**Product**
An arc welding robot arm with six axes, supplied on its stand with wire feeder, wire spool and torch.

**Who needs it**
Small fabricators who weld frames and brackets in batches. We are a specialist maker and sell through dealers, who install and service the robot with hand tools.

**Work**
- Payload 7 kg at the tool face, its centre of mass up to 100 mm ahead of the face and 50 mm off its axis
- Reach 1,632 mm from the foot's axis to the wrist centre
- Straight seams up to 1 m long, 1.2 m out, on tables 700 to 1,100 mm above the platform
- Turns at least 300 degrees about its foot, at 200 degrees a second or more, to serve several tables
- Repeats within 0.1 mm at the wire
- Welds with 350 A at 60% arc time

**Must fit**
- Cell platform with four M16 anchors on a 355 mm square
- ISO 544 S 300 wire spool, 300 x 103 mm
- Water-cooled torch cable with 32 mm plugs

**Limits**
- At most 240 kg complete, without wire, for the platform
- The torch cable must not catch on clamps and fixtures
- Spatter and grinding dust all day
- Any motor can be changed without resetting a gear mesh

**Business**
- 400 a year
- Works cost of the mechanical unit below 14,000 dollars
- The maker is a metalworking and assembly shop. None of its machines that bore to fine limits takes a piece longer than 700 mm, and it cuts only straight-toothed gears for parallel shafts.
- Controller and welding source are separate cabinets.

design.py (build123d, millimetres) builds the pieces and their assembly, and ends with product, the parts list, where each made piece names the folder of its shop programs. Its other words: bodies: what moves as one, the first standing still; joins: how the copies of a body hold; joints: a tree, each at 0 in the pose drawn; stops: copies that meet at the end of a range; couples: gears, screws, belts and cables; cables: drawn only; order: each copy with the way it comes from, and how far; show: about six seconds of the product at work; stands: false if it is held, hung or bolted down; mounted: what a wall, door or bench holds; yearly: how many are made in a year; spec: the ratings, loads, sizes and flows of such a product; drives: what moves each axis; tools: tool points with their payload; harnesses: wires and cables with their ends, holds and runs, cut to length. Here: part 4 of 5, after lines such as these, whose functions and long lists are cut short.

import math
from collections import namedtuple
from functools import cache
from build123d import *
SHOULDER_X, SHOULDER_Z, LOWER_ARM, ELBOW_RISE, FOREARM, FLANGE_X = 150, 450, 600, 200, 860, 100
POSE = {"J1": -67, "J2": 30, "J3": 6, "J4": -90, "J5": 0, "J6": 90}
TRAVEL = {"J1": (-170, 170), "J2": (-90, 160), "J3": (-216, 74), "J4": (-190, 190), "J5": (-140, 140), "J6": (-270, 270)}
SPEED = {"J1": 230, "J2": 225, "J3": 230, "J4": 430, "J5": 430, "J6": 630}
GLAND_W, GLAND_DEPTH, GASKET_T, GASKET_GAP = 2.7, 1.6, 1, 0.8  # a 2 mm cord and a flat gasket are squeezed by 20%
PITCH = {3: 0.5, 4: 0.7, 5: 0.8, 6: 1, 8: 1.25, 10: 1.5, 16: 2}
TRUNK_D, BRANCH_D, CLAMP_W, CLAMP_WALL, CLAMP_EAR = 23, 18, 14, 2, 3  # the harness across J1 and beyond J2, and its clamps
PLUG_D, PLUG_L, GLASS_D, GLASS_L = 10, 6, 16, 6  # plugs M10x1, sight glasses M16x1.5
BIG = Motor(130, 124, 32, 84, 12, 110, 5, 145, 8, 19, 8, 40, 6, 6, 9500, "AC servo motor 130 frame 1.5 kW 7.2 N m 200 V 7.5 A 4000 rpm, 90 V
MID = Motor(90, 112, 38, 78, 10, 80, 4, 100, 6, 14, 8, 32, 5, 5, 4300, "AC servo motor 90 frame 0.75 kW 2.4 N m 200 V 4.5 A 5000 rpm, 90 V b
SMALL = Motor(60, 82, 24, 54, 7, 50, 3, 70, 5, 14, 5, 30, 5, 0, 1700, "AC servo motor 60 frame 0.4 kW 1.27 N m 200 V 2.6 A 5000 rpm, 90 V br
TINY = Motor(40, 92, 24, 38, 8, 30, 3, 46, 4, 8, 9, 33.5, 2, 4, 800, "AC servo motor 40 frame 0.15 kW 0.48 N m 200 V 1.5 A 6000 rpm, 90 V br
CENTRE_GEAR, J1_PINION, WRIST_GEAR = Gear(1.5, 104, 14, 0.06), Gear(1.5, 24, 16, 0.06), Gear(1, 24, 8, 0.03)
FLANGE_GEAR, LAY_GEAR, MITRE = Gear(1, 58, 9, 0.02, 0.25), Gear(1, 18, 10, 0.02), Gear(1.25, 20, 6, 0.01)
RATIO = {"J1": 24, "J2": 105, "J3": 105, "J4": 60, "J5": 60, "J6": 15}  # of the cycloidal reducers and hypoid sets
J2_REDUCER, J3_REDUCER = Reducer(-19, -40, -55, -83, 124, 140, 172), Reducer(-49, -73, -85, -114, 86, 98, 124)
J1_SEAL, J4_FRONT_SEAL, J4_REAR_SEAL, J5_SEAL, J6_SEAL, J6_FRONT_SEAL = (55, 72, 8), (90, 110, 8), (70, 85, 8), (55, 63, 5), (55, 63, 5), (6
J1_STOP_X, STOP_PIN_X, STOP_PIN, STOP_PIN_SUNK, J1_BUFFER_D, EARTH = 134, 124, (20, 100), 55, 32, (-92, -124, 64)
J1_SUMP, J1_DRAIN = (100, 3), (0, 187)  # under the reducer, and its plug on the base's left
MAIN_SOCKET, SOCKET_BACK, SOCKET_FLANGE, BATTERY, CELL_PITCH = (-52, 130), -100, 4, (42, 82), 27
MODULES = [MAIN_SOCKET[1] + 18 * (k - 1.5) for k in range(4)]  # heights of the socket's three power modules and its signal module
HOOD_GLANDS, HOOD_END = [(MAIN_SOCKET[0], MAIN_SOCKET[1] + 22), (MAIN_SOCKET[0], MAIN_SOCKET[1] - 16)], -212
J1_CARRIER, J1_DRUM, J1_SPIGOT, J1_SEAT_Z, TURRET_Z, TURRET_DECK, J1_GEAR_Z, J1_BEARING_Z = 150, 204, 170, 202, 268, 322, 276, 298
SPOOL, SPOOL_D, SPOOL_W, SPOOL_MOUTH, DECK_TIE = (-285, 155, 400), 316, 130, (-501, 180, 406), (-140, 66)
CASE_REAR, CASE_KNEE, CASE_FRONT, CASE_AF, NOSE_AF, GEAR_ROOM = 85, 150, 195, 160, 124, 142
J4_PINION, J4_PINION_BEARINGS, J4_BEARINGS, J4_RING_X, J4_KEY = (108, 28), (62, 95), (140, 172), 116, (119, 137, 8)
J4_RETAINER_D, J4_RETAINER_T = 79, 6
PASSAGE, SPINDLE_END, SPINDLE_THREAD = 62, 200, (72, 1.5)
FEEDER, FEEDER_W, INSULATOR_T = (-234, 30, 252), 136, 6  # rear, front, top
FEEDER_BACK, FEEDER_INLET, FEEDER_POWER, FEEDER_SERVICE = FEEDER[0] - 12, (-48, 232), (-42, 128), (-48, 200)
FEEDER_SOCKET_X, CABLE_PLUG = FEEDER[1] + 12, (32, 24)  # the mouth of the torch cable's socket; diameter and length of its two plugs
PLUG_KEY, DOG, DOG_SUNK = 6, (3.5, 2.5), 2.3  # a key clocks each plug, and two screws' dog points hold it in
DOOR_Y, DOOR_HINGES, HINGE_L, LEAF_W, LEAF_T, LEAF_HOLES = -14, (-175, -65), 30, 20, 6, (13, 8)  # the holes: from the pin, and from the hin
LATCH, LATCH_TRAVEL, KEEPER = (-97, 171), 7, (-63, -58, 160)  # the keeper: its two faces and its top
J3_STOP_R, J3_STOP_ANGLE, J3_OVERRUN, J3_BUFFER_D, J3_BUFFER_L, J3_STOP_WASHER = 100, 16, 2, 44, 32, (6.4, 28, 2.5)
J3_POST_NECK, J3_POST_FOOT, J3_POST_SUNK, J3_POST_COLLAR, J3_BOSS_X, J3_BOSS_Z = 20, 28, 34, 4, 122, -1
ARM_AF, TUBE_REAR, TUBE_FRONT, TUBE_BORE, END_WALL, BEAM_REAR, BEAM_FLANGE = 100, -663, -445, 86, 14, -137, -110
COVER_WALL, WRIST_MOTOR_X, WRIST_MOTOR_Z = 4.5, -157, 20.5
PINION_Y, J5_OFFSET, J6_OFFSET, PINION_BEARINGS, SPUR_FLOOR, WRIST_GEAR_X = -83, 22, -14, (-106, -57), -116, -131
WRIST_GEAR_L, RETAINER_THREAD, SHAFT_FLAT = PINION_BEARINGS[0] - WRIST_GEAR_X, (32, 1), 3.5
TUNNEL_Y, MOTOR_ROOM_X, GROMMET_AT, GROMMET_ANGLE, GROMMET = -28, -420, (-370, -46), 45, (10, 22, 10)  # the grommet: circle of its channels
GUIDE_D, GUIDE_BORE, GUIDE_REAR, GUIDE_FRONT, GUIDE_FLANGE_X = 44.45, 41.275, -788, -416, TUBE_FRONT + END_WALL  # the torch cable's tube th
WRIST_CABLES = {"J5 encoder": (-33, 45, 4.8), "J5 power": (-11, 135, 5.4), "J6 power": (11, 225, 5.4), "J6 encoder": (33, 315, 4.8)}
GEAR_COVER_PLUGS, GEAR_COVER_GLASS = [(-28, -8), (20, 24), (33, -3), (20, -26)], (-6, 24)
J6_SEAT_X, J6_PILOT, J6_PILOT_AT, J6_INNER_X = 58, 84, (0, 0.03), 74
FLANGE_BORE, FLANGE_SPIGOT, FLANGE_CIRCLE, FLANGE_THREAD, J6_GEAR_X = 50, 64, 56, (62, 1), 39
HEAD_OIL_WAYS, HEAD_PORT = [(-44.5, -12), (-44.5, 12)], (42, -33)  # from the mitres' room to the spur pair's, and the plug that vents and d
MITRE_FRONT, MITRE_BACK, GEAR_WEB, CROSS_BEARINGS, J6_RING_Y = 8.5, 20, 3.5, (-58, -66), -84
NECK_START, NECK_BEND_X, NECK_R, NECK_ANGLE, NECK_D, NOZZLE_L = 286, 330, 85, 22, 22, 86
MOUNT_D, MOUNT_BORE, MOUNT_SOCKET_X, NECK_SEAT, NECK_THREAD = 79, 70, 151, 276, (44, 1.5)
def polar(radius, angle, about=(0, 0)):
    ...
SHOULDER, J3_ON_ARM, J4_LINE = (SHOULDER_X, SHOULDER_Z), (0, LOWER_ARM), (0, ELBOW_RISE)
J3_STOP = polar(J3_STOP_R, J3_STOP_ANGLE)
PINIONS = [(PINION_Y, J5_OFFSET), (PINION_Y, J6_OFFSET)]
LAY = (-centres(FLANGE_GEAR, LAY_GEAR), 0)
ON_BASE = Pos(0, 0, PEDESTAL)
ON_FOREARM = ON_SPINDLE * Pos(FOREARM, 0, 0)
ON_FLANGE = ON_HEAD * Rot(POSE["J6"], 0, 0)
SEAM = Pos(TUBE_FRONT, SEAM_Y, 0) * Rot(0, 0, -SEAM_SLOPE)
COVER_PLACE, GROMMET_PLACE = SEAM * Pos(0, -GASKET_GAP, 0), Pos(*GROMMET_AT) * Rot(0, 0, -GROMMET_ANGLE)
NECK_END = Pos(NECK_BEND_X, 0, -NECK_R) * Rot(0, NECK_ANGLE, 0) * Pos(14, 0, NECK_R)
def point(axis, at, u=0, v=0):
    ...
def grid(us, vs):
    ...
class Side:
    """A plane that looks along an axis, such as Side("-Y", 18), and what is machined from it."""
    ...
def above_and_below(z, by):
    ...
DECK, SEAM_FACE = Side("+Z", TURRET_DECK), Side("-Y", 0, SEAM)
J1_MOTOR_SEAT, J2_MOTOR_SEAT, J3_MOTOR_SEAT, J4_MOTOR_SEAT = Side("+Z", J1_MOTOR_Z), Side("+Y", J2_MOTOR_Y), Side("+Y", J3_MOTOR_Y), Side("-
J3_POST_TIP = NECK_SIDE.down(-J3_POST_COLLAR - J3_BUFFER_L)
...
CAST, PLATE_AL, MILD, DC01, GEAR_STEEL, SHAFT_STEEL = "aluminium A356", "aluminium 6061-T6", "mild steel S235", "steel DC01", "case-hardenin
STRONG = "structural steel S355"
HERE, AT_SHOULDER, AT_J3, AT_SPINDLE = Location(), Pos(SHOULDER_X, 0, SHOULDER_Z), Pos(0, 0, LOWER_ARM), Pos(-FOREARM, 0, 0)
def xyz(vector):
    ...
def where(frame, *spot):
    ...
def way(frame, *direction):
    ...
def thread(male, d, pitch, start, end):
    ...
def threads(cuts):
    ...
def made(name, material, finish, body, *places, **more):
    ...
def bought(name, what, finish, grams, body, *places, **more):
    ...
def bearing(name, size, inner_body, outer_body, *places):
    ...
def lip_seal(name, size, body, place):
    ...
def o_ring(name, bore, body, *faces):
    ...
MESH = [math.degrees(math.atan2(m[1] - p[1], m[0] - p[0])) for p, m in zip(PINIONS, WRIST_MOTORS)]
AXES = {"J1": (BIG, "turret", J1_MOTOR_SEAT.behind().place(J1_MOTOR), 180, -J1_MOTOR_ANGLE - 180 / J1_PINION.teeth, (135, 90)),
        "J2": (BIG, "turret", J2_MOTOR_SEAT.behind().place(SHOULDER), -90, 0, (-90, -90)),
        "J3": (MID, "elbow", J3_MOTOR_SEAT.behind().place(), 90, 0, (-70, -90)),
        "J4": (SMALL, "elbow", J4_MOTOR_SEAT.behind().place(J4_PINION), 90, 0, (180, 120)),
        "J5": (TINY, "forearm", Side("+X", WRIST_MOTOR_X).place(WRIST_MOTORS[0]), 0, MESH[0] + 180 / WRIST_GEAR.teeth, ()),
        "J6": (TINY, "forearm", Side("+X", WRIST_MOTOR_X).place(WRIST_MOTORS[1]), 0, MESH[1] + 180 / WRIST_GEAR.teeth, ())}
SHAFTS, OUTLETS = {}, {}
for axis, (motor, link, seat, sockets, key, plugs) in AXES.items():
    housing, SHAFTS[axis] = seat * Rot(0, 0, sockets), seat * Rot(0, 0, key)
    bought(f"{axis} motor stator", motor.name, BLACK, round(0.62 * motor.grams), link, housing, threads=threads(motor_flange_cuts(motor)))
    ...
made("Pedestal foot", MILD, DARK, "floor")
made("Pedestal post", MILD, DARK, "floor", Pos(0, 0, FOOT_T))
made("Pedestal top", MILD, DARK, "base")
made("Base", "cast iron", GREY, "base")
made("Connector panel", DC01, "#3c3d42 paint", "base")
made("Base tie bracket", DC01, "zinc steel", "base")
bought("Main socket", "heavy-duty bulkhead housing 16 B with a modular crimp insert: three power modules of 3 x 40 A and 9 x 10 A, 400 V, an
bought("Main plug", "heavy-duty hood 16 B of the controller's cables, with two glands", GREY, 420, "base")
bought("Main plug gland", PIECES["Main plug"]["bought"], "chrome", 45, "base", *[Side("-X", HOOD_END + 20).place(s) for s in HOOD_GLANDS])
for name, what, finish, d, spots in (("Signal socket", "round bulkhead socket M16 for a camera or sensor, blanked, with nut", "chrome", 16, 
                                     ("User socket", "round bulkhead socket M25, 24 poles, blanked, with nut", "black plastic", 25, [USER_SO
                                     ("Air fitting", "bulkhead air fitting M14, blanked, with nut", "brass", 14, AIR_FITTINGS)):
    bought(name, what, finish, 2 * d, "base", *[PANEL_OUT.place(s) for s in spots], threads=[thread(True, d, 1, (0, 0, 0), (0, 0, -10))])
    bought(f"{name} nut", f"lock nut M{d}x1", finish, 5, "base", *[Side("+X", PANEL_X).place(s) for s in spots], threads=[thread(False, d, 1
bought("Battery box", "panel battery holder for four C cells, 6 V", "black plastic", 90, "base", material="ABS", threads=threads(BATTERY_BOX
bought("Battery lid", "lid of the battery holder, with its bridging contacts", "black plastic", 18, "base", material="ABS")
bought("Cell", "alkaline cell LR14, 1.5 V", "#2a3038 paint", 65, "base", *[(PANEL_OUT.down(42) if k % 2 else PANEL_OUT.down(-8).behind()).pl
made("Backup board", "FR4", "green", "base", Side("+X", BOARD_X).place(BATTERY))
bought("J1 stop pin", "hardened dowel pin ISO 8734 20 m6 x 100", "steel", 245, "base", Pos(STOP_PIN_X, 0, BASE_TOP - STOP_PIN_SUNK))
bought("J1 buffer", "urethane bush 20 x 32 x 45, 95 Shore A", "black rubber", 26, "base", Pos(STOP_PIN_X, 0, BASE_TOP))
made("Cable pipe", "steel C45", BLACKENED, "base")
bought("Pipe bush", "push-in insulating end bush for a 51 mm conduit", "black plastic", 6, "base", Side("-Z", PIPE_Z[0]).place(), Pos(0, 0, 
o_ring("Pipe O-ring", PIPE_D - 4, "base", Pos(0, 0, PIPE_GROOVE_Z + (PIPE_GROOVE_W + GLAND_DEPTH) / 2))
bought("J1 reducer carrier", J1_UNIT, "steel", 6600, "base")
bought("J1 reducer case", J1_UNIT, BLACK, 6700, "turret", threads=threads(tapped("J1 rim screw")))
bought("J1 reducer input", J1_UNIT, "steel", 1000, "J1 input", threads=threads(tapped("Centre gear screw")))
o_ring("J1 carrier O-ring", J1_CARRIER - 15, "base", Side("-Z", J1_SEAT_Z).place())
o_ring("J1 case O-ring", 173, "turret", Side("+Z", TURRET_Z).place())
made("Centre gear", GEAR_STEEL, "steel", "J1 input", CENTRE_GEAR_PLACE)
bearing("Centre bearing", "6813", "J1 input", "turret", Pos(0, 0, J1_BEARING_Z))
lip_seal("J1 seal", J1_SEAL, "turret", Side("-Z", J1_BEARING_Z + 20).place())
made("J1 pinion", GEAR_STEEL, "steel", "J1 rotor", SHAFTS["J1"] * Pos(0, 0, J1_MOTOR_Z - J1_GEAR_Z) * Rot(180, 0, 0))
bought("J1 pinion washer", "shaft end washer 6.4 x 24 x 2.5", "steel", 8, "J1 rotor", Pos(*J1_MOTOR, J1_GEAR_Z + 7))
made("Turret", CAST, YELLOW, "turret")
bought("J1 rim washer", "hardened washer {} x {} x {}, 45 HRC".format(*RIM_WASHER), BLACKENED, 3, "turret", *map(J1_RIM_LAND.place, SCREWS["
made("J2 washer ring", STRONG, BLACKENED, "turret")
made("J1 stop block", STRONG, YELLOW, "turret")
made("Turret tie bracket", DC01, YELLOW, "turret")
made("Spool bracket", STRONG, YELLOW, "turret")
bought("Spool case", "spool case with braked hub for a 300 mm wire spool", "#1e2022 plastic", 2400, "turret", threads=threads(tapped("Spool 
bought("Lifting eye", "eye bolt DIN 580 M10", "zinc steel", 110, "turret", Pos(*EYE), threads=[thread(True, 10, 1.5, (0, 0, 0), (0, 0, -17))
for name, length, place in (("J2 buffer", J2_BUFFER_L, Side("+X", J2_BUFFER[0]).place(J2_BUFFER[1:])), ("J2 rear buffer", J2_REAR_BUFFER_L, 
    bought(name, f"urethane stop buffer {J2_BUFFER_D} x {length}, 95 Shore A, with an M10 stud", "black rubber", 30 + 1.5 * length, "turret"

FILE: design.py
for axis, size, torque, grams, fixed, moving, fixed_at, moving_at, cuts in (("J2", J2_REDUCER, 650, (5400, 2300), "turret", "lower arm", AT_SHOULDER, HERE, J2_CARRIER_CUTS),
                                                                            ("J3", J3_REDUCER, 245, (2500, 1150), "elbow", "lower arm", HERE, AT_J3, tapped("J3 carrier screw"))):
    unit = f"cycloidal reducer {size.rim} x {size.face - size.end}, ratio {RATIO[axis]}, {torque} N m, with its main bearings, seal and input gear"
    bought(f"{axis} reducer carrier", unit, BLACKENED, grams[0], fixed, fixed_at, threads=threads(cuts))
    bought(f"{axis} reducer case", unit, BLACK, grams[1], moving, moving_at)
    bought(f"{axis} reducer input", unit, "steel", 350, f"{axis} rotor", SHAFTS[axis])
    o_ring(f"{axis} carrier O-ring", size.carrier - 12, fixed, fixed_at * Side("+Y", size.face).place())
    o_ring(f"{axis} case O-ring", size.case + 2, moving, moving_at * Side("-Y", size.rim_out).place())
made("Lower arm", CAST, YELLOW, "lower arm")
made("Arm cover", STRONG, YELLOW, "lower arm")

made("Elbow casing", CAST, YELLOW, "elbow")
made("J3 washer ring", STRONG, BLACKENED, "elbow")
made("J4 cover", PLATE_AL, BLACK, "elbow")
o_ring("J4 cover O-ring", GEAR_ROOM + 1, "elbow", CASE_BACK.place(J4_LINE))
made("J4 spindle", SHAFT_STEEL, "steel", "forearm", AT_SPINDLE, threads=[thread(True, *SPINDLE_THREAD, (101, 0, 0), (113, 0, 0))])
bearing("J4 bearing", "71815", "forearm", "elbow", *[Side("+X", x).place(J4_LINE) for x in J4_BEARINGS])
made("Spindle spacer", "steel C45", "steel", "forearm", AT_SPINDLE * Side("-X", J4_BEARINGS[1]).place())
made("Spindle sleeve", "steel C45", "steel", "elbow", Side("-X", J4_BEARINGS[1]).place(J4_LINE))
made("J4 clamp ring", STRONG, BLACKENED, "elbow")
lip_seal("J4 front seal", J4_FRONT_SEAL, "elbow", Side("-X", CASE_FRONT - 1).place(J4_LINE))
lip_seal("J4 rear seal", J4_REAR_SEAL, "elbow", Side("+X", CASE_REAR - 6).place(J4_LINE))
bought("J4 key", "parallel key DIN 6885 8 x 5 x 18", "steel", 5, "forearm", AT_SPINDLE)
made("J4 nut", "steel C45", BLACKENED, "forearm", AT_SPINDLE * Side("-X", J4_RING_X).place(), threads=[thread(False, *SPINDLE_THREAD, (0, 0, 0), (0, 0, 12))])
# Shims of 0.05 to 0.3 behind the hypoid and mitre gears set their mesh; they are drawn as part of the gears
# The shop has no hypoid generator or lapper: like the reducers, these sets come from a gear maker, who makes them to this drawing.
HYPOID = {axis: f"high-ratio hypoid reducer set, {teeth // RATIO[axis]} : {teeth} teeth, ring {d} mm, offset {abs(offset)} mm, case-hardened and lapped as a pair"
          for axis, teeth, d, offset in (("J4", 60, 135, J4_PINION[1]), ("J5", 60, 78, J5_OFFSET), ("J6", 45, 46, J6_OFFSET))}
bought("J4 ring gear", HYPOID["J4"], "steel", 1100, "forearm", AT_SPINDLE * Side("+X", J4_RING_X).place(turn=90))
bought("J4 hypoid pinion", HYPOID["J4"], "steel", 230, "J4 rotor", SHAFTS["J4"])
bearing("J4 pinion bearing", "32005", "J4 rotor", "elbow", Pos(*J4_PINION, J4_PINION_BEARINGS[0]), Side("-Z", J4_PINION_TOP).place(J4_PINION))  # face to face
made("J4 retainer", "steel C45", BLACKENED, "elbow", J4_RETAINER_PLACE)
o_ring("J4 retainer O-ring", J4_PINION_BEARING[1] + 1, "elbow", J4_MOTOR_SEAT.down(J4_RETAINER_T).place(J4_PINION))
made("Motor guard", DC01, YELLOW, "elbow")
made("Elbow plate", DC01, YELLOW, "elbow")
made("J3 stop post", STRONG, BLACKENED, "elbow", J3_POST_PLACE)
bought("J3 buffer", f"urethane bush {J3_POST_NECK} x {J3_BUFFER_D} x {J3_BUFFER_L}, 95 Shore A", "#e6c212 plastic", 45, "elbow", J3_POST_PLACE * Pos(0, 0, J3_POST_COLLAR), material="rubber PU")
bought("J3 stop washer", "shaft end washer {} x {} x {}".format(*J3_STOP_WASHER), YELLOW, 11, "elbow", J3_POST_TIP.place(J3_STOP))
made("Feeder plate", PLATE_AL, BLACK, "elbow")
made("Feeder insulator", "acetal (POM)", "black plastic", "elbow")
bought("Feeder bush", "insulating shoulder bush M6, 8 x 10", "black plastic", 1, "elbow", *SCREWS["Feeder screw"].places(), material="PA6-GF30")
HINGE_UNIT, LATCH_UNIT = "die-cast surface hinge 30 x 40, 180 degrees", "snap-in slide latch 30 x 46 with a sprung bolt"
bought("Wire feeder", "four-roll robot wire feeder 42 V 100 W with gas valve", "#1c1c1e plastic", 4300, "elbow", threads=threads(FEEDER_CUTS))
bought("Feeder outlet", "self-closing quick coupling M10x1", "chrome", 12, "elbow", FEEDER_SIDE.place(FEEDER_OUTLET), threads=[thread(True, PLUG_D, 1, (0, 0, 0), (0, 0, -PLUG_L))])
bought("Conduit coupling", "quick coupling M10x1 for a wire conduit", "chrome", 45, "elbow", Side("-X", FEEDER[0]).place(FEEDER_INLET), threads=[thread(True, PLUG_D, 1, (0, 0, 0), (0, 0, -PLUG_L))])
made("Feeder hood", DC01, YELLOW, "elbow")
made("Feeder door", DC01, YELLOW, "door")
HINGE_PLACES = [Pos(x, DOOR_Y, HOOD_TOP.at + LEAF_T) for x in DOOR_HINGES]
bought("Hood leaf", HINGE_UNIT, BLACK, 28, "elbow", *HINGE_PLACES, material="zinc")
bought("Door leaf", HINGE_UNIT, BLACK, 24, "door", *HINGE_PLACES, material="zinc", threads=threads(leaf_cuts(-1)))
bought("Door latch", LATCH_UNIT, "black plastic", 6, "door", material="PA6")
bought("Latch bolt", LATCH_UNIT, "black plastic", 3, "latch", material="PA6")

made("Forearm tube", CAST, YELLOW, "forearm")
made("Forearm", CAST, YELLOW, "forearm")
made("Guide tube", MILD, "zinc steel", "forearm")
made("Guide flange", DC01, "zinc steel", "forearm")
bought("Guide bush", "push-in insulating end bush for a 41 mm conduit", "black plastic", 3, "forearm", Side("-X", GUIDE_REAR).place(), Side("+X", GUIDE_FRONT).place(), material="PA6")
made("Motor cover", CAST, YELLOW, "forearm", COVER_PLACE)
made("Motor cover gasket", "rubber NBR", "black rubber", "forearm", SEAM_FACE.down((GASKET_T - GASKET_GAP) / 2).place())
bought("Wrist grommet", "split cable entry grommet 22 x 10 for four cables, IP67", "black rubber", 5, "forearm", GROMMET_FACE.place(), material="rubber NBR")
bought("Motor screw seal", "copper sealing ring DIN 7603 4 x 7 x 1", "copper", 0.2, "forearm", *[place * Pos(0, 0, -1) for place in SCREWS["Wrist motor screw"].places()])
bought("Spindle dowel", "ISO2338 4x12", "steel", 0, "forearm", Side("+X", TUBE_SEAT - 6).place(SPINDLE_DOWEL))
made("Wrist beam", CAST, YELLOW, "forearm", threads=threads(cut for cut in WRIST_BEAM_CUTS if cut.kind == "thread"))
made("Gear cover", PLATE_AL, YELLOW, "forearm")
made("Gear cover gasket", "rubber NBR", "black rubber", "forearm", BEAM_OUTSIDE.down((GASKET_T - GASKET_GAP) / 2).place())
bought("Tube dowel", "ISO2338 4x12", "steel", 0, "forearm", *[Side("+X", TUBE_FRONT - 6).place(s) for s in TUBE_DOWELS])
bought("Beam dowel", "ISO2338 4x12", "steel", 0, "forearm", *[FOREARM_FRONT.down(6).place(s) for s in BEAM_DOWELS])
for axis, spot, mesh in zip(("J5", "J6"), PINIONS, MESH):
    along = Side("+X", WRIST_GEAR_X).place(spot, mesh)
    on_shaft = SHAFTS[axis] * Pos(0, 0, WRIST_GEAR_X + WRIST_GEAR.width - WRIST_MOTOR_X) * Rot(180, 0, 0)
    bought(f"{axis} hypoid pinion", HYPOID[axis], "steel", 70, f"{axis} pinion", along, threads=threads(PINION_END_CUTS))
    made("Pinion sleeve", "steel C45", "steel", "forearm", Side("-X", PINION_BEARINGS[1]).place(spot))
    made("Pinion retainer", "steel C45", BLACKENED, "forearm", Side("-X", PINION_BEARINGS[0]).place(spot), threads=[thread(True, *RETAINER_THREAD, (0, 0, 3), (0, 0, RETAINER_L))])
    bearing(f"{axis} pinion bearing", "7200B", f"{axis} pinion", "forearm", *[Side("+X", x).place(spot) for x in PINION_BEARINGS])
    made("Pinion spacer", "steel C45", "steel", f"{axis} pinion", Side("-X", PINION_BEARINGS[1]).place(spot))
    for body, place in ((f"{axis} pinion", along), (f"{axis} rotor", on_shaft)):
        made("Wrist gear", GEAR_STEEL, "steel", body, place)
        bought("Wrist gear washer", "shaft end washer 4.3 x 12 x 1.5", "steel", 1, body, place * Rot(180, 0, 0))
J5_UNIT, J6_UNIT = "sealed, greased crossed roller bearing 34 x 84 x 11 with mounting holes", "sealed, greased crossed roller bearing unit 62 x 86 x 30 with mounting holes and an eccentric pilot"
bought("J5 bearing outer ring", J5_UNIT, "steel", 240, "forearm")
bought("J5 bearing inner ring", J5_UNIT, "steel", 170, "head")
bought("J5 ring gear", HYPOID["J5"], "steel", 240, "head")
lip_seal("J5 seal", J5_SEAL, "forearm", HYPOID_FLOOR.down(J5_SEAL[2]).place())
o_ring("J5 O-ring", J5_O_RING, "head", *[face.place() for face in J5_INNER_FACES])
bought("J6 ring gear", HYPOID["J6"], "steel", 75, "J6 cross shaft", Side("+Y", J6_RING_Y).place(turn=-180 / MITRE.teeth))
CROSS, LAY_PLACE = Side("-Y", LAY[0]).place(turn=180 / MITRE.teeth), Side("+X", 0).place(LAY)
made("Cross shaft", SHAFT_STEEL, "steel", "J6 cross shaft", CROSS)
made("Lay shaft", SHAFT_STEEL, "steel", "J6 lay shaft", LAY_PLACE)  # hobbed last; its gas nitriding, which takes no quench, is sent out and isn't among its steps
for body, place in (("J6 cross shaft", CROSS), ("J6 lay shaft", LAY_PLACE)):
    bought("Mitre gear", "hardened and ground bevel gear, module 1.25, 20 teeth, 45 degrees, bored to order", "steel", 22, body, place)
bearing("Cross bearing", "7900", "J6 cross shaft", "head", *[Side("-Y", y).place() for y in CROSS_BEARINGS])  # back to back
bearing("Lay rear bearing", "698", "J6 lay shaft", "head", Side("+X", MITRE_BACK).place(LAY))
bearing("Lay front bearing", "686", "J6 lay shaft", "head", HEAD_FACE.place(LAY))
made("Wrist head", CAST, YELLOW, "head")
made("Head plate", PLATE_AL, YELLOW, "head")
bought("Head cap", "sealing end cap 21 x 4 NBR", YELLOW, 3, "head", HEAD_TAIL.down(4.5).place(LAY), material="rubber NBR")  # a steel cup whose 0.6 rubber skin is squeezed by 20%, drawn solid
lip_seal("J6 seal", J6_SEAL, "head", J6_SEAL_FLOOR.place())
lip_seal("J6 front seal", J6_FRONT_SEAL, "head", Side("-X", FLANGE_TRACK[1]).place())
bought("Head dowel", "ISO2338 4x10", "steel", 0, "head", *[HEAD_FACE.down(6).place(s) for s in HEAD_DOWELS])
bought("J6 bearing outer ring", J6_UNIT, BLACKENED, 400, "head")
bought("J6 bearing inner ring", J6_UNIT, "steel", 125, "flange")
made("Flange", SHAFT_STEEL, BLACKENED, "flange", threads=[thread(True, *FLANGE_THREAD, (FLANGE_TRACK[1], 0, 0), (J6_INNER_X + 2, 0, 0))])
bought("Flange dowel", "ISO2338 3x8", "steel", 0, "flange", Side("+X", FLANGE_X - 4).place(FLANGE_DOWEL))
made("J6 nut", "steel C45", BLACKENED, "flange", Side("-X", J6_INNER_X).place(), threads=[thread(False, *FLANGE_THREAD, (0, 0, 0), (0, 0, 6))])

TORCH_MOUNT, TORCH_NECK = "hollow-wrist torch mount with collision switch, 500 A, its current path insulated from its housing", f"robot torch neck 350 A, bent {NECK_ANGLE} degrees, with key, union nut, liner and tip body"
made("Torch adapter", PLATE_AL, "black anodised aluminium", "flange")
bought("Mount dowel", "ISO2338 3x8", "steel", 0, "flange", Side("+X", ADAPTER_END - 4).place(MOUNT_DOWEL))
for name, finish, grams in (("sleeve", BLACK, 220), ("ring", "aluminium", 90), ("body", BLACK, 520), ("holder", "aluminium", 180), ("head", BLACK, 130)):
    bought(f"Torch mount {name}", TORCH_MOUNT, finish, grams, "flange", threads=threads(MOUNT_CUTS.get(name, [])))
for name, body, socket, z, spot, length in (("Feeder", "elbow", FEEDER_SOCKET, ELBOW_RISE, FEEDER_CLAMP, 12), ("Mount", "flange", MOUNT_SOCKET, 0, MOUNT_CLAMP, 25)):
    bought(f"{name} cable plug", f"keyed central plug 32 mm of a water-cooled torch cable, brass shell, {name.lower()} end, 500 A", "brass", 110, body, socket)
    bought(f"{name} clamp screw", f"dog-point set screw ISO 4028 M5x{length}", BLACKENED, length / 8, body, *[side.place(spot) for side in above_and_below(z, CABLE_PLUG[0] / 2 - DOG_SUNK + length)],
           threads=[thread(True, 5, PITCH[5], (0, 0, 0), (0, 0, DOG[1] - length))])
bought("Torch neck", TORCH_NECK, "#2c2c2e plastic", 480, "flange")
bought("Neck collar", TORCH_NECK, "chrome", 15, "flange", Side("+X", 310).place())
bought("Neck nut", TORCH_NECK, "black plastic", 45, "flange", threads=[thread(False, *NECK_THREAD, (248, 0, 0), (NECK_SEAT + 4, 0, 0))])
bought("Contact tip", "contact tip M6 for 1.2 mm wire", "copper", 16, "flange", NECK_END, threads=[thread(True, 6, 1, (42, 0, 0), (50, 0, 0))])
bought("Gas nozzle", "conical gas nozzle 16 mm, insulated, M20x1", "chrome", 110, "flange", NECK_END, threads=[thread(False, 20, 1, (0, 0, 0), (18, 0, 0))])
PIECES["Torch mount head"]["threads"] = [thread(True, *NECK_THREAD, (247, 0, 0), (NECK_SEAT, 0, 0))]
PIECES["Torch neck"]["threads"] = [thread(True, 20, 1, where(NECK_END, 0, 0, 0), where(NECK_END, 16, 0, 0)), thread(False, 6, 1, where(NECK_END, 50, 0, 0), where(NECK_END, 38, 0, 0))]

for name, body, side, spots in (("J1 drain plug", "base", BASE_LEFT, [J1_DRAIN]), ("Turret plug", "turret", DECK, TURRET_PORTS),
                                ("J2 plug", "lower arm", J2_PORT_FACE, J2_PORTS), ("J3 plug", "lower arm", J3_PORT_FACE, [J3_ON_ARM]),
                                ("J2 outlet plug", "turret", TURRET_TOP, [J2_OUTLET]), ("J3 inlet plug", "elbow", ELBOW_UNDER, [J3_INLET]),
                                ("J4 plug", "elbow", NECK_LAND, [ELBOW_DRAIN]), ("J4 plug", "elbow", CASE_TOP, [ELBOW_FILL]),
                                ("Forearm plug", "forearm", Side("-Z", -ARM_AF / 2), [FOREARM_PORT]), ("Wrist plug", "forearm", GEAR_COVER_OUT, GEAR_COVER_PLUGS), ("Head plug", "head", HEAD_FLANK, [HEAD_PORT])):
    bought(name, "sealed socket plug DIN 906 M10x1", BLACKENED, 3, body, *[side.place(s) for s in spots], threads=[thread(True, PLUG_D, 1, (0, 0, 0), (0, 0, -PLUG_L))])

for name, body, place in (("J4 sight glass", "elbow", CASE_LEFT.place(ELBOW_GLASS)), ("Wrist sight glass", "forearm", GEAR_COVER_OUT.place(GEAR_COVER_GLASS))):
    bought(name, "oil sight glass M16x1.5", "#4a3a22 plastic", 12, body, place, threads=[thread(True, GLASS_D, 1.5, (0, 0, 0), (0, 0, -GLASS_L))])

for name, (link, bore, side, spots, turn) in CLAMPS.items():
    bought(name, f"split cable clamp {bore} mm with a rubber liner, for two M4", "black plastic", 6, link, *[side.place(s, turn) for s in spots], material="PA6-GF30")

SCREWED = {
    "base": "Base bolt, Panel screw, Socket screw, Battery box screw, Battery lid screw, Board screw, Base tie screw, Base clamp screw, Earth screw, J1 carrier screw",
    "turret": "J1 rim screw, J1 motor screw, J1 stop screw, Turret tie screw, Turret clamp screw, Spool bracket screw, Spool case screw, J2 carrier screw, J2 motor screw",
    "lower arm": "J2 rim screw, Arm cover screw, Arm clamp screw, J3 rim screw",
    "elbow": "J3 carrier screw, J3 motor screw, J3 stop screw, J4 motor screw, J4 retainer screw, J4 bearing screw, J4 cover screw, Elbow clamp screw, Guard screw, Elbow plate screw, Feeder plate screw, Feeder screw, Hood screw, Hinge screw",
    "forearm": "Tube screw, Forearm screw, Guide screw, Motor cover screw, Wrist motor screw, Beam outer screw, Beam screw, J5 bearing screw, Gear cover screw",
    "head": "Head screw, Head plate screw, J6 bearing screw", "flange": "Adapter screw, Mount screw", "door": "Door screw",
    "J1 input": "Centre gear screw", "J1 rotor": "J1 pinion screw", "J2 rotor": "J2 input screw", "J3 rotor": "J3 input screw",
    "J6 lay shaft": "Lay mitre screw", "J6 cross shaft": "Cross mitre screw, J6 ring screw", "rotor": "Motor gear screw", "pinion": "Pinion gear screw"}
for body, names in SCREWED.items():
    for name in names.split(", "):
        for k, place in enumerate(SCREWS[name].places()):
            bought(name, f"{SCREWS[name].standard} M{SCREWS[name].d}x{SCREWS[name].length}", BLACKENED, 0, body if body in FRAMES else f"J{5 + k} {body}", place)


def placed(name, piece):
    return [place * piece for place in PLACES[name]]


def copies(*names):
    """Every copy of these pieces; a single copy or a group stands for itself."""
    return [copy for name in names for copy in ([f"{name}-{k + 1}" for k in range(len(PLACES[name]))] if name in PLACES else [name])]


# ================================================================ order of assembly
def toward(link, looks):
    return way(FRAMES[link], *point(looks[1], int(looks[0] + "1")))


def first(*names):
    return [{"put": copies(*names)}]


def put(link, looks, travel, *names):
    return [{"put": copies(*names), "from": toward(link, looks), "travel": travel}]


def led(link, moves, *names):
    return [{"put": copies(*names), "path": [xyz((FRAMES[link] * Pos(*move)).position - FRAMES[link].position) for move in moves]}]


def drive(*names):
    """Screws, plugs and nuts, each along its own axis."""
    steps = []
    for name in names:
        piece, number = copies(name)[0].rsplit("-", 1)
        steps.append({"put": copies(name), "from": way(PLACES[piece][int(number) - 1], 0, 0, 1), "travel": SCREWS[piece].length + 2 if piece in SCREWS else 18})
    return steps


def group(name, *steps):
    return [{"group": name, "steps": [step for part in steps for step in part]}]


def rings(name, number=1):
    return f"{name} inner ring-{number}", f"{name} outer ring-{number}"


def servo(axis):
    return [f"{axis} motor {part}" for part in ("stator", "rotor", "brake", "encoder")]


def crosswise_motor(axis, link):
    return [*group(f"{axis} motor", first(*servo(axis)), put(link, "-Y", 50, f"{axis} motor O-ring"), put(link, "-Y", 50, f"{axis} reducer input"), drive(f"{axis} input screw")),
            *put(link, "+Y", 180, f"@{axis} motor"), *drive(f"{axis} motor screw")]


def wrist_pinion(axis, number):
    name = f"{axis} pinion bearing"
    return [*group(f"{axis} pinion", first(f"{axis} hypoid pinion"), put("forearm", "-X", 90, *rings(name, 2)), put("forearm", "-X", 80, f"Pinion spacer-{number}"),
                   put("forearm", "-X", 80, f"Pinion sleeve-{number}"), put("forearm", "-X", 40, *rings(name))),
            *put("forearm", "-X", 140, f"@{axis} pinion"), *put("forearm", "-X", 40, f"Pinion retainer-{number}")]


def wrist_motor(axis, number):
    return [*group(f"{axis} motor", first(*servo(axis)), put("forearm", "+X", 40, f"{axis} motor O-ring"), put("forearm", "+X", 25, f"Wrist gear-{2 * number}"),
                   drive(f"Wrist gear washer-{2 * number}", f"Motor gear screw-{number}")),
            *led("forearm", [(-52, 0, 0), (0, -80, 0)], f"@{axis} motor")]


LARGE_PLUGS = ("J1 power plug", "J2 power plug")
ORDER = [
    *first("Pedestal foot"), *put("base", "+Z", 30, "Pedestal post"), *put("base", "+Z", 30, "Pedestal top"),
    *put("base", "+Z", 30, "Base"), *drive("Base bolt", "Earth screw", "J1 drain plug"), *put("base", "+Z", 65, "J1 stop pin"), *put("base", "+Z", 50, "J1 buffer"),
    *group("pipe", first("Cable pipe"), put("base", "-Z", 20, "Pipe O-ring"), drive("Pipe bush-1", "Pipe bush-2")), *put("base", "+Z", 40, "@pipe"), *put("base", "+Z", 130, "J1 carrier O-ring"),
    *put("base", "+Z", 130, "J1 reducer carrier", "J1 reducer case", "J1 reducer input"), *drive("J1 carrier screw"),
    *put("base", "+Z", 60, "Centre gear"), *drive("Centre gear screw"), *put("base", "+Z", 40, *rings("Centre bearing")), *put("base", "+Z", 70, "J1 case O-ring"),
    *group("turret", first("Turret"), put("turret", "-Z", 60, "J1 seal"), put("turret", "-Z", 20, "J1 stop block"), drive("J1 stop screw", "J2 buffer", "J2 rear buffer", "Lifting eye", "Turret plug", "J2 outlet plug")),
    *put("base", "+Z", 80, "@turret"), *drive("J1 rim washer", "J1 rim screw"),
    *group("J1 motor", first(*servo("J1")), put("turret", "-Z", 50, "J1 motor O-ring"), put("turret", "-Z", 50, "J1 pinion"), put("turret", "-Z", 20, "J1 pinion washer"), drive("J1 pinion screw")),
    *put("turret", "+Z", 80, "@J1 motor"), *drive("J1 motor screw"), *put("turret", "+Z", 30, "Turret tie bracket"), *drive("Turret tie screw"),
    *group("lower arm", first("Lower arm"), *[part for axis in ("J2", "J3") for part in (
        put("lower arm", "+Y", 20, f"{axis} case O-ring"), put("lower arm", "+Y", 50, f"{axis} reducer case", f"{axis} reducer carrier"), drive(f"{axis} rim screw", f"{axis} plug"),
        put("lower arm", "+Y", 20, f"{axis} carrier O-ring"))]),
    *put("turret", "-Y", 120, "@lower arm"), *put("turret", "+Y", 70, "J2 washer ring"), *drive("J2 carrier screw"), *crosswise_motor("J2", "turret"),
    *group("elbow", first("Elbow casing"), put("elbow", "-X", 110, *rings("J4 bearing", 2)), put("elbow", "-X", 100, "Spindle sleeve"), put("elbow", "-X", 100, "Spindle spacer"),
           put("elbow", "-X", 80, *rings("J4 bearing")), put("elbow", "-X", 70, "J4 clamp ring"), drive("J4 bearing screw"), put("elbow", "+X", 20, "J4 front seal"),
           put("elbow", "+X", 130, "J4 spindle"), led("forearm", [(0, 0, 5), (-70, 0, 0)], "J4 key"), put("elbow", "-X", 70, "J4 ring gear"), put("elbow", "-X", 50, "J4 nut"),
           group("J4 pinion", first("J4 hypoid pinion"), put("elbow", "-Z", 25, *rings("J4 pinion bearing")), put("elbow", "+Z", 70, *rings("J4 pinion bearing", 2))),
           group("J4 motor", first(*servo("J4")), put("elbow", "+Z", 40, "J4 motor O-ring")), put("elbow", "-Z", 120, "@J4 pinion"),
           put("elbow", "-Z", 60, "J4 retainer O-ring"), put("elbow", "-Z", 60, "J4 retainer"), drive("J4 retainer screw"),
           put("elbow", "-Z", 120, "@J4 motor"), drive("J4 motor screw"), put("elbow", "-X", 20, "J4 cover O-ring"),
           group("J4 cover", first("J4 cover"), put("elbow", "+X", 20, "J4 rear seal")), put("elbow", "-X", 30, "@J4 cover"), drive("J4 cover screw", "J4 plug-1", "J4 plug-2", "J4 sight glass", "J3 inlet plug")),
    *put("elbow", "+Y", 60, "@elbow"), *put("elbow", "+Y", 50, "J3 washer ring"), *drive("J3 carrier screw"), *crosswise_motor("J3", "elbow"),
    *put("elbow", "+X", 60, "Motor guard"), *drive("Guard screw"), *put("elbow", "-Y", 20, "Elbow plate"), *drive("Elbow plate screw"),
    *put("elbow", "-Y", 50, "J3 stop post"), *put("elbow", "-Y", 50, "J3 buffer"), *drive("J3 stop washer", "J3 stop screw"),
    *drive("Spindle dowel"), *put("forearm", "+X", 20, "Forearm tube"), *put("forearm", "+X", 230, "Tube screw"), *drive("Tube dowel"),
    *put("forearm", "+X", 20, "Forearm"), *put("forearm", "+X", 320, "Forearm screw"), *drive("Forearm plug", "Beam dowel"),
    *wrist_motor("J5", 1), *wrist_motor("J6", 2), *drive("Motor screw seal", "Wrist motor screw"),
    *drive(*[f"{axis} {kind} plug" for axis, kind in OUTLETS if f"{axis} {kind} plug" not in LARGE_PLUGS]), *put("turret", "+Z", 20, "Spool bracket"), *drive("Spool bracket screw"),
    # The arm's harness is pinned and clamped to the panel on the bench, and drawn up through the robot as the panel goes on.
    # The two M23 plugs don't pass the J1 pipe: their crimped contacts go through bare, and are clipped into insert and housing on the turret.
    *group("panel", first("Connector panel"), put("base", "-X", 30, "Main socket"), drive("Socket screw"), put("base", "-X", 70, "Battery box"), drive("Battery box screw"),
           put("base", "+X", 20, "Backup board"), drive("Board screw", "Signal socket", "Signal socket nut", "User socket", "User socket nut", "Air fitting", "Air fitting nut"),
           put("base", "+X", 20, "Base tie bracket"), drive("Base tie screw", "Base clamp", "Base clamp screw")),
    *put("base", "-X", 160, "@panel"), *drive("Panel screw", "Turret clamp", "Turret clamp screw", *LARGE_PLUGS),
    *put("base", "-X", 60, "Cell"), *put("base", "-X", 20, "Battery lid"), *drive("Battery lid screw"),
    # The harness is still loose along the lower arm and at the elbow, which lends the wrist motors' cables 200 mm: they are drawn out of the tunnel's mouth,
    # tied to the guide tube in the open, and go back in with it. Only then are the elbow's tie and clamp closed.
    *group("guide", first("Guide tube"), put("forearm", "+X", 20, "Guide flange"), drive("Guide bush-1", "Guide bush-2")), *put("forearm", "+X", 680, "@guide"), *put("forearm", "+X", 320, "Guide screw"),
    *drive("Elbow clamp", "Elbow clamp screw"),
    *group("wrist", first("Wrist beam"), put("forearm", "-Y", 45, "J5 seal"), put("forearm", "+Y", 30, *rings("J5 bearing")), drive("J5 bearing screw"),
           put("head", "-Y", 45, "J5 O-ring-1"), put("head", "+Y", 20, "J5 O-ring-2"),
           group("J5 ring", first("J5 ring gear"), put("head", "+Y", 20, *rings("Cross bearing")), put("head", "-Y", 40, "Cross shaft"), put("head", "-Y", 20, *rings("Cross bearing", 2)),
                 put("head", "+Y", 20, "Mitre gear-1"), drive("Cross mitre screw")),
           put("head", "-Y", 70, "@J5 ring"),
           group("head", first("Wrist head"), put("head", "+X", 30, "J6 seal"), put("head", "-X", 80, *rings("Lay rear bearing")), put("head", "+X", 50, "Lay shaft"),
                 led("head", [(-10, 0, 0), (0, -40, 0)], "Mitre gear-2"), put("head", "-X", 75, "Lay mitre screw"), drive("Head cap", "Head plug", "Head dowel"), put("head", "+X", 20, *rings("Lay front bearing")),
                 put("head", "+X", 20, "Head plate"), drive("Head plate screw"),
                 # The front seal slides over an oiled fitting sleeve, 59.5 x 60, which covers the teeth and reaches the track's cone.
                 group("flange", first("Flange"), put("head", "-X", 70, *rings("J6 bearing")), put("head", "-X", 50, "J6 nut"), put("head", "-X", 50, "J6 front seal"), drive("Flange dowel")),
                 put("head", "+X", 40, "@flange"), drive("J6 bearing screw")),
           put("head", "+Y", 40, "@head"), drive("Head screw"), put("head", "-Y", 40, "J6 ring gear"), drive("J6 ring screw"), wrist_pinion("J5", 1), wrist_pinion("J6", 2),
           put("forearm", "-X", 40, "Wrist gear-1", "Wrist gear-3"), drive("Wrist gear washer-1", "Wrist gear washer-3", "Pinion gear screw"),
           put("forearm", "-Y", 20, "Gear cover gasket"), put("forearm", "-Y", 20, "Gear cover"), drive("Gear cover screw", "Wrist plug", "Wrist sight glass")),
    *put("forearm", "+X", 40, "@wrist"), *drive("Beam screw", "Beam outer screw"),
    *group("arm cover", first("Arm cover"), drive("Arm clamp", "Arm clamp screw")), *put("lower arm", "-Y", 40, "@arm cover"), *drive("Arm cover screw", "Wrist grommet", "Motor cover gasket"),
    {"put": ["Motor cover-1"], "from": way(ON_FOREARM * SEAM, 0, -1, 0), "travel": 40}, *drive("Motor cover screw"),
    *put("base", "-X", 30, "Main plug", "Main plug gland"),
    *put("elbow", "+Z", 20, "Feeder plate"), *drive("Feeder plate screw"), *put("elbow", "+Z", 20, "Feeder insulator"), *put("elbow", "+Z", 20, "Wire feeder"), *drive("Feeder outlet", "Conduit coupling"),
    *put("elbow", "-Z", 15, "Feeder bush"), *drive("Feeder screw"), *put("elbow", "+Z", 170, "Feeder hood"), *drive("Hood screw"),
    *group("door", first("Feeder door"), *[put("elbow", "+Z", 20, f"Door leaf-{n}", f"Hood leaf-{n}") for n in (1, 2)], drive("Door screw"), put("elbow", "-Y", 25, "Door latch", "Latch bolt")),
    *put("elbow", "+Z", 170, "@door"), *drive("Hinge screw"),
    *put("turret", "+Y", 20, "Spool case"), *drive("Spool case screw"),
    *group("adapter", first("Torch adapter"), drive("Mount dowel")), *put("flange", "+X", 20, "@adapter"), *drive("Adapter screw"),
    # The torch cable is plugged into the mount on the bench, and pushed through the straight wrist with its rear plug ahead.
    *group("mount", first(*[f"Torch mount {name}" for name in MOUNT_PARTS]), put("flange", "-X", 70, "Mount cable plug"), drive(*copies("Mount clamp screw"))),
    *put("elbow", "+X", 1000, "Feeder cable plug"), *put("flange", "+X", 30, "@mount"), *drive(*copies("Mount screw", "Feeder clamp screw")), *put("flange", "+X", 40, "Torch neck", "Neck collar", "Neck nut"),
    *[{"put": copies(name), "from": way(ON_FLANGE * NECK_END, 1, 0, 0), "travel": 90} for name in ("Contact tip", "Gas nozzle")],
]

# Each bearing's shaft, and the housing that it is bonded in. The pinions' outer rings are only clamped, so that each pinion can be drawn.
SEATS = {"Centre bearing": ("J1 reducer input-1", "Turret-1"), "J4 bearing": ("J4 spindle-1", "Elbow casing-1"), "J4 pinion bearing": ("J4 hypoid pinion-1",),
         "J5 pinion bearing": ("J5 hypoid pinion-1",), "J6 pinion bearing": ("J6 hypoid pinion-1",),
         "Cross bearing": ("Cross shaft-1", "J5 ring gear-1"), "Lay rear bearing": ("Lay shaft-1", "Wrist head-1"), "Lay front bearing": ("Lay shaft-1", "Head plate-1")}
# The faces that locate gears (beam to forearm, head plate to head and to J6 bearing) have dowels or a pilot, and are screwed metal to metal; their film of flange sealant isn't drawn
JOINS = [
    ["Pedestal post-1", "Pedestal foot-1", "weld"], ["Pedestal top-1", "Pedestal post-1", "weld"], ["Guide flange-1", "Guide tube-1", "weld"],  # MAG fillet welds
    # The bearings' outer rings are bedded in retaining compound. The inner rings are pressed on k5 journals, which are drawn at their nominal size
    *[[ring_copy, seat, join] for name, seats in SEATS.items() for race, join, seat in zip(("inner", "outer"), ("press", "glue"), seats) for ring_copy in copies(f"{name} {race} ring")],
    # The lip seals' rubber jackets are 0.2 to 0.3 over the size drawn
    *[[copy, f"{seat}-1", "press"] for name, seat in (("Cable pipe", "Base"), ("J1 seal", "Turret"), ("J4 front seal", "Elbow casing"), ("J4 rear seal", "J4 cover"), ("J6 seal", "Wrist head"),
                                                      ("Head cap", "Wrist head"), ("Tube dowel", "Forearm tube"), ("Beam dowel", "Forearm"),
                                                      ("J5 seal", "Wrist beam"), ("J6 front seal", "J6 bearing outer ring"), ("Head dowel", "Wrist head"), ("Spindle dowel", "J4 spindle"),
                                                      ("Flange dowel", "Flange"), ("Mount dowel", "Torch adapter"), ("Pipe bush", "Cable pipe"), ("Guide bush", "Guide tube"),
                                                      ("Wrist grommet", "Forearm")) for copy in copies(name)],
    # The motors' plugs are pushed in by hand and held by their coupling nuts
    *[[f"{axis} {kind} plug-1", f"{axis} motor {'stator' if kind == 'power' else 'encoder'}-1", "press"] for axis, kind in OUTLETS],
    # Stop pin and stop post are slip fits in retaining compound, which leaves no hoop stress in the castings.
    ["J1 stop pin-1", "Base-1", "glue"], ["J1 buffer-1", "J1 stop pin-1", "glue"], ["J3 stop post-1", "Elbow casing-1", "glue"], ["Door latch-1", "Feeder door-1", "snap"],
    # Once their shims are found, the three gears on flats are bedded in retaining compound too.
    ["Mitre gear-1", "Cross shaft-1", "glue"], ["Mitre gear-2", "Lay shaft-1", "glue"], ["J6 ring gear-1", "Cross shaft-1", "glue"],
    ["Main plug-1", "Main socket-1", "snap"],  # two levers swing over the pegs
]


# ================================================================ joints and drives
def hinge(name, on, moves, place, **more):
    frame = FRAMES[on] * place
    return {"name": name, "type": "hinge", "on": on, "moves": moves, "at": where(frame, 0, 0, 0), "axis": way(frame, 0, 0, 1), **more}


LINKS = list(BODIES)[:7]
HINGES = [Pos(0, 0, 240), Side("+Y", J2_REDUCER.rim_out).place(SHOULDER), Side("+Y", J3_REDUCER.rim_out).place(J3_ON_ARM), Side("+X", 160).place(J4_LINE), Side("+Y", -57).place(), Side("+X", 78).place()]

JOINTS = [
    *[hinge(axis, LINKS[k], LINKS[k + 1], HINGES[k], range=[end - POSE[axis] for end in TRAVEL[axis]]) for k, axis in enumerate(POSE)],
    *[hinge(f"{axis} rotor", link, f"{axis} rotor", seat) for axis, (_, link, seat, *_) in AXES.items()],
    hinge("J1 input", "turret", "J1 input", Pos(0, 0, J1_BEARING_Z)),
    *[hinge(f"{axis} pinion", "forearm", f"{axis} pinion", Side("+X", sum(PINION_BEARINGS) / 2).place(spot)) for axis, spot in zip(("J5", "J6"), PINIONS)],
    hinge("J6 lay shaft", "head", "J6 lay shaft", LAY_PLACE * Pos(0, 0, 20)), hinge("J6 cross shaft", "head", "J6 cross shaft", CROSS * Pos(0, 0, 24)),
    hinge("feeder door", "elbow", "door", HINGE_PLACES[0] * Rot(0, -90, 0), range=[0, 180], after={"door latch": LATCH_TRAVEL}, holds_by=["Latch bolt-1", "Wire feeder-1"]),
    hinge("door latch", "door", "latch", Pos(LATCH[0], DOOR_SKIN, LATCH[1]), type="slide", range=[0, LATCH_TRAVEL], holds_by=["Latch bolt-1", "Door latch-1"]),
]
STOPS = [{"joint": "feeder door", "at": 0, "between": ["Feeder door-1", "Wire feeder-1"]}, {"joint": "feeder door", "at": 180, "between": ["Door leaf-1", "Hood leaf-1"]},
         *[{"joint": "door latch", "at": at, "between": ["Latch bolt-1", "Door latch-1"]} for at in (0, LATCH_TRAVEL)],
         *[{"joint": "J3", "at": at - POSE["J3"], "between": ["J3 buffer-1", "Lower arm-1"]} for at in J3_STOP_AT]]


def couple(follows, driver, ratio, a, b, **more):
    return {"follows": follows, "drive": driver, "ratio": ratio, "between": [copies(a)[0], copies(b)[0]], **more}


J1_SPUR, J6_SPUR = CENTRE_GEAR.teeth / J1_PINION.teeth, FLANGE_GEAR.teeth / LAY_GEAR.teeth
COUPLES = [
    couple("J1 input", "J1", RATIO["J1"], "J1 reducer input", "J1 reducer carrier", unit=True), couple("J1 rotor", "J1 input", J1_SPUR, "J1 pinion", "Centre gear"),
    couple("J2 rotor", "J2", RATIO["J2"], "J2 reducer input", "J2 reducer case", unit=True), couple("J3 rotor", "J3", -RATIO["J3"], "J3 reducer input", "J3 reducer carrier", unit=True),
    couple("J4 rotor", "J4", RATIO["J4"], "J4 hypoid pinion", "J4 ring gear", unit=True),
    couple("J5 pinion", "J5", RATIO["J5"], "J5 hypoid pinion", "J5 ring gear", unit=True), couple("J5 rotor", "J5 pinion", -1, "Wrist gear-2", "Wrist gear-1"),
    couple("J6 lay shaft", "J6", -J6_SPUR, "Lay shaft", "Flange"), couple("J6 cross shaft", "J6 lay shaft", -1, "Mitre gear-1", "Mitre gear-2"),
    # The J6 ring gear also swings with J5, for which its motor turns 15 times as far; a couple follows one joint only
    couple("J6 pinion", "J6 cross shaft", RATIO["J6"], "J6 hypoid pinion", "J6 ring gear", unit=True), couple("J6 rotor", "J6 pinion", -1, "Wrist gear-4", "Wrist gear-3"),
]
# From motor to joint: ratio and efficiency. A motor's peak is 2.5 times its rated torque.
GEARING = {"J1": (RATIO["J1"] * J1_SPUR, 0.78), "J2": (RATIO["J2"], 0.8), "J3": (RATIO["J3"], 0.8), "J4": (RATIO["J4"], 0.65), "J5": (RATIO["J5"], 0.65), "J6": (RATIO["J6"] * J6_SPUR, 0.7)}
TORQUE = {BIG: 7.2, MID: 2.4, SMALL: 1.27, TINY: 0.48}
RATINGS = {axis: [int(times * TORQUE[AXES[axis][0]] * ratio * share) for times in (1, 2.5)] for axis, (ratio, share) in GEARING.items()}
# The amplifier limits the wrist motors' current. At these peaks the J4 and J5 pinions thrust with 2.1 and 1.5 kN, and the mitres' flanks see 1040 MPa.
RATINGS |= {"J4": [32, 70], "J5": [18, 36], "J6": [7, 14]}
DRIVES = [{"joint": axis, "by": [f"{axis} motor stator-1", f"{axis} motor rotor-1"], "rated": rated, "peak": peak,
           "speed": SPEED[axis], "brake": True, **({"with": "J5"} if axis == "J6" else {})} for axis, (rated, peak) in RATINGS.items()]

# ================================================================ wiring
# Rails, all from the controller's cabinet through the main socket, but the last three:
#   motors    200 V three-phase, one channel of the six-axis amplifier each; rated and peak A: J1, J2 7.5 and 19; J3 4.5 and 11; J4 2.6 and 3.7; J5 1.5 and 3; J6 1.3 at most
#             in the main socket the phases of J1 to J3 have the 40 A contacts, all else those of 10 A
#   brakes    90 V DC, 0.3 A each, from the amplifier's brake output, in each motor's power cable; they hold without current
#   encoders  5 V, 0.15 A each, and a serial pair each, from the axis card by way of the backup board; each screen's drain wire has a pin, and is earthed in the cabinet
#   backup    6 V, under 1 mA, from four C cells through the board's fuse and diode
#   feeder    42 V, 2.5 A for its motor and 24 V, 0.3 A for the gas valve, from the welding source; the torch mount's collision switch returns in the same cable
#   welding   350 A at 60% arc time, 270 A without end, from the welding source through the feeder to the contact tip; the work carries the return
# The stop buttons, on pendant and cabinet, and the collision switch open the two contactors ahead of the amplifier, and so drop the brakes.
# The three large motors have fine-stranded single wires, which bear J1's twist far better than a thick cable. Sections in mm2, and rated A.
POWER_WIRES = {BIG: (1.5, 7.5), MID: (0.75, 4.5), SMALL: (0.34, 2.6), TINY: (0.25, 1.5)}
POWER_CORES = {"U": "red", "V": "white", "W": "black", "PE": "green-yellow", "BRAKE+": "brown", "BRAKE-": "blue"}
ENCODER_COLOURS = ("red", "black", "green", "yellow", "brown", "grey")
ENCODER_SOCKETS = dict(zip(AXES, grid((-9, 9), (-20, -11, -2))))
LINK_NETS = ["+5V", "GND", *[f"{axis}_SD{pole}" for axis in AXES for pole in "PN"], "GND", "SCREEN"]


def encoder_nets(axis):
    return ["+5V", "GND", f"{axis}_SDP", f"{axis}_SDN", "BACKUP", "SCREEN"]


def end(copy, by, link, spot, out, **more):
    return {**({"on": copy} if copy else {}), "by": by, "at": where(FRAMES[link], *spot), "out": way(FRAMES[link], *out), **more}


def tie(copy, link, spot, along):
    return {"tie": copy, "at": where(FRAMES[link], *spot), "along": way(FRAMES[link], *along)}


def clamped(name, number=1):
    place = PLACES[name][number - 1]
    return {"by": f"{name}-{number}", "at": where(place, 0, 0, CLAMPS[name][1] / 2 + CLAMP_WALL), "along": way(place, 1, 0, 0), "after": f"{name}-{number}"}


def via(link, *spots):
    return [where(FRAMES[link], *spot) for spot in spots]


def contacts(z, spots):
    """Crimped contacts that latch in the main socket's modules, seen from inside the base."""
    pins = {str(k + 1): where(ON_BASE, SOCKET_BACK, MAIN_SOCKET[0] + y, at) for k, (y, at) in enumerate(spots)}
    return end("Main socket-1", "spring", "base", (SOCKET_BACK, MAIN_SOCKET[0], z), (1, 0, 0), pins=pins)


# A power module serves a large and a small motor: a row of three 40 A contacts, and two rows of small ones.
MODULE_PINS = [*grid((-10, 0, 10), [-5]), *grid((-7.5, -2.5, 2.5, 7.5), [1]), *grid((-10, -5, 0, 5, 10), [5.5])]
POWER_CONTACTS = [(y, module + z) for half in (MODULE_PINS[:6], MODULE_PINS[6:]) for module in MODULES[:3] for y, z in half]
SIGNAL_CONTACTS = grid([3.6 * (k - 3.5) for k in range(8)], (MODULES[3] - 2, MODULES[3] + 2))
ON_BENCH, AFTER_GUIDE = {"after": "Base tie screw-1"}, {"after": "Guide screw-1"}


def motor_end(axis, kind):
    motor = AXES[axis][0]
    if motor is TINY:
        mouth = PLACES[f"{axis} motor encoder"][0] * motor_sockets(motor)[kind == "encoder"]
        return {"on": f"{axis} motor encoder-1", "by": "Micro-Fit 2x3" if kind == "power" else "DF11 2x3", "at": where(mouth, 0, 0, 0), "out": way(mouth, 0, 0, 1), "row": way(mouth, 0, 1, 0), "keyed": "axis label"}
    return {"on": f"{axis} motor {'stator' if kind == 'power' else 'encoder'}-1", "drawn": f"{axis} {kind} plug-1", "by": "M23 6" if (motor, kind) == (BIG, "power") else "M17 6" if kind == "power" else "M12 6",
            "at": where(OUTLETS[axis, kind], 0, 0, 0), "out": way(OUTLETS[axis, kind], 1, 0, 0), "keyed": "axis label",
            **({"fitted_in_place": True, "after": f"{axis} {kind} plug-1"} if f"{axis} {kind} plug" in LARGE_PLUGS else AFTER_GUIDE if AXES[axis][1] == "elbow" else {})}


def power_cores(axis):
    """Net, pin of the main socket, pin of the motor, colour and amps."""
    amps, start = POWER_WIRES[AXES[axis][0]][1], 6 * list(AXES).index(axis)
    return [["PE" if core == "PE" else f"{axis}_{core}", str(start + k + 1), str(k + 1), colour, (amps, amps, amps, 0, 0.3, 0.3)[k]] for k, (core, colour) in enumerate(POWER_CORES.items())]


def power_wires(axis):
    return [[net, f"socket.{a}", f"{axis} power.{b}", f"{0.25 if 'BRAKE' in net else POWER_WIRES[AXES[axis][0]][0]} mm2 flex {colour}", amps] for net, a, b, colour, amps in power_cores(axis)]


def power_cable(axis):
    return {"kind": f"6x{POWER_WIRES[AXES[axis][0]][0]} robot cable", "from": "socket", "to": f"{axis} power", "cores": power_cores(axis)}


def encoder_cable(axis):
    cores = [[net, str(k + 1), str(k + 1), colour, 0.15 if k < 2 else 0.01] for k, (net, colour) in enumerate(zip(encoder_nets(axis), ENCODER_COLOURS))]
    return {"kind": "6x0.14 screened robot cable", "from": f"{axis} board", "to": f"{axis} encoder", "cores": cores}


def sleeved(*run):
    return {"via": list(run), "cover": "sleeve"}


def channel(name):
    place = PLACES["Wrist grommet"][0] * Pos(*polar(GROMMET[0] / 2, WRIST_CABLES[name][1]), 1 - GROMMET[2] / 2)
    return {"by": "Wrist grommet-1", "at": where(place, 0, 0, 0), "along": way(place, 0, 0, 1), "after": "Wrist grommet-1"}


def guide_tie(name):
    turn, _, d = WRIST_CABLES[name]
    return tie("Guide tube-1", "forearm", (GUIDE_FRONT - 5, *polar((GUIDE_D + d) / 2 + 0.3, 180 + 0.7 * turn)), (1, 0, 0)) | {"after": "Guide bush-2"}


def wrist_run(name):
    """Greased, in the ring between guide tube and spindle, where it winds round the tube as J4 turns."""
    turn, radius = WRIST_CABLES[name][0], (GUIDE_D + PASSAGE) / 4
    lead_in = via("elbow", (46, *polar(60, 222 + turn / 2, J4_LINE)), (85, *polar(radius, 212 + turn, J4_LINE)), (150, *polar(radius, 187 + turn, J4_LINE)), (215, *polar(radius, 160 + turn, J4_LINE)))
    return ["casing", 499 - round(turn / 4), *lead_in, *via("forearm", (-540, *polar(radius, 208 + turn))), f"{name} tie", 53 if "power" in name else 56, f"{name} channel", 98, name]


ARM_HARNESS = {
    "name": "Arm", "after": "@panel",
    "ends": {"socket": contacts(MODULES[1], POWER_CONTACTS) | ON_BENCH, **{f"{axis} board": {"board": "Backup board-1", "ref": axis, "keyed": "axis label"} | ON_BENCH for axis in AXES},
             **{f"{axis} {kind}": motor_end(axis, kind) for axis in AXES for kind in ("power", "encoder")}},
    "holds": {"base": clamped("Base clamp"), "turret": clamped("Turret clamp"), "deck": tie("Spool bracket-1", "turret", (*DECK_TIE, 338), (0, 1, 0)),
              "arm low": clamped("Arm clamp"), "arm high": clamped("Arm clamp", 2), "elbow": clamped("Elbow clamp"),
              "guard": tie("Motor guard-1", "elbow", (152, 80, 62.5), (-1, 0, 0)) | AFTER_GUIDE, "casing": tie("Elbow plate-1", "elbow", (84, -65, 130), (-1, 0, 0)) | AFTER_GUIDE,
              **{f"{name} tie": guide_tie(name) for name in WRIST_CABLES}, **{f"{name} channel": channel(name) for name in WRIST_CABLES}},
    "runs": [
        ["socket", 155, "base"], *[[f"{axis} board", length, "base"] for axis, length in zip(AXES, (80, 80, 82, 95, 95, 95))],
        sleeved("base", 600, *via("base", (84, -22, 62), (66, -72, 66), (12, -74, 92), (-14, -32, 128), (0, 0, 190), (0, 0, 330)), "turret"),
        sleeved("turret", 116, "deck"), sleeved("deck", 116, "J1 power"), ["deck", 225, *via("turret", (-135, 135, 400), (-100, 150, 450)), "J1 encoder"],
        sleeved("deck", 370, *via("turret", (-100, 165, 340), (20, 172, 342), (70, 135, 348)), "J2 power"), ["deck", 380, *via("turret", (-100, 170, 352), (20, 178, 365)), "J2 encoder"],
        {"via": ["turret", 700, *via("turret", (-128, -22, 358), (-112, -76, 318), (-50, -122, 278), (45, -150, 292), (150, -183, 450)), "arm low"], "cover": "grey sleeve"},
        {"via": ["arm low", 316, "arm high"], "cover": "ties"},
        {"via": ["arm high", 460, *via("elbow", (-20, -190, -22), (-52, -232, -18), (0, -262, -5), (62, -205, 20), (92, -125, 58)), "elbow"], "cover": "grey sleeve"},
        {"via": ["elbow", 220, *via("elbow", (188, -50, 100), (186, 45, 68)), "guard"], "cover": "sleeve"},
        sleeved("guard", 140, "J3 power"), ["guard", 152, "J3 encoder"], ["guard", 78, "J4 power"], ["guard", 200, *via("elbow", (85, 88, 48), (62, 85, 0)), "J4 encoder"],
        {"via": ["elbow", 228, *via("elbow", (196, -76, 122), (165, -72, 146)), "casing"], "cover": "sleeve"},
        *[wrist_run(name) for name in WRIST_CABLES]],
    "wires": [wire for axis in ("J1", "J2", "J3") for wire in power_wires(axis)],
    "cables": [*map(power_cable, ("J4", "J5", "J6")), *map(encoder_cable, AXES)],
}

FEEDER_CORES = [["FEED+", "red", 2.5], ["FEED-", "black", 2.5], ["VALVE+", "brown", 0.3], ["VALVE-", "blue", 0.3], ["CRASH1", "white", 0.05], ["CRASH2", "grey", 0.05]]
WELD_AMPS, PLUG_AMPS, STRANDS = 270, 500, 6  # the torch cable's copper lies in ropes round its tubes


def torch_end(copy, plug, link, x, centre, out):
    return end(copy, f"push-pull {STRANDS + 2}", link, (x, *centre), (out, 0, 0), drawn=plug, amps=PLUG_AMPS // STRANDS, mm2=10)


HARNESSES = [
    ARM_HARNESS,
    {"name": "Encoder link", "after": "Base tie bracket-1", "ends": {"board": {"board": "Backup board-1", "ref": "J7"}, "socket": contacts(MODULES[3], SIGNAL_CONTACTS)},
     "runs": [["board", 230, *via("base", (10, 0, 135)), "socket"]],
     "cables": [{"kind": "16x0.14 screened cable, twisted pairs", "from": "board", "to": "socket",
                 "cores": [[net, str(k + 1), str(k + 1), {"+5V": "red", "GND": "black", "SCREEN": "grey"}.get(net, ENCODER_COLOURS[2 + k % 2]), 0.9 if k < 2 else 0.01] for k, net in enumerate(LINK_NETS)]}]},
    {"name": "Battery lead", "after": "Base tie bracket-1",
     "ends": {"box": end("Battery box-1", "lead", "base", (-70, BATTERY[0] + 11, BATTERY[1] + 29), (0, 0, 1)), "board": {"board": "Backup board-1", "ref": "J8"}},
     "runs": [["box", 90, *via("base", (-45, 53, 132), (-24, 53, 115)), "board"]], "wires": [["CELLS", "box.1", "board.1", "AWG24 red", 0.01], ["GND", "box.2", "board.2", "AWG24 black", 0.01]]},
    *[{"name": f"Controller {name}", "ends": {"plug": end(f"Main plug gland-{k + 1}", "lead", "base", (HOOD_END, *HOOD_GLANDS[k]), (-1, 0, 0)),
                                              "cabinet": end(None, "open", "floor", (-215, -400 + 30 * k, 9), (-0.7, 0.7, 0.1))},
       "runs": [["plug", length, *via("floor", (-315 + 25 * k, -52, 690), (-332 + 15 * k, -70, 390), (-335 + 15 * k, -150, 90)), "cabinet"]],
       "cables": [{"kind": kind, "d": d, "from": "plug", "to": "cabinet", "amps": amps}]}
      for k, (name, kind, d, amps, length) in enumerate((("power", "motor and brake cable", 16, 7.5, 1080), ("signal", "screened encoder cable", 12, 0.9, 1000)))],
    {"name": "Earth", "ends": {"base": end("Earth screw-1", "ring M6", "base", EARTH, (-0.5, 0, -1), row=[0, -1, 0]), "rail": end(None, "open", "floor", (-380, -160, 4), (1, -0.1, 0.1))},
     "runs": [["base", 870, *via("floor", (-116, -155, 650), (-150, -162, 450), (-166, -165, 220), (-215, -180, 45)), "rail"]], "wires": [["PE", "base.1", "rail.1", "10 mm2 green-yellow", 0]]},
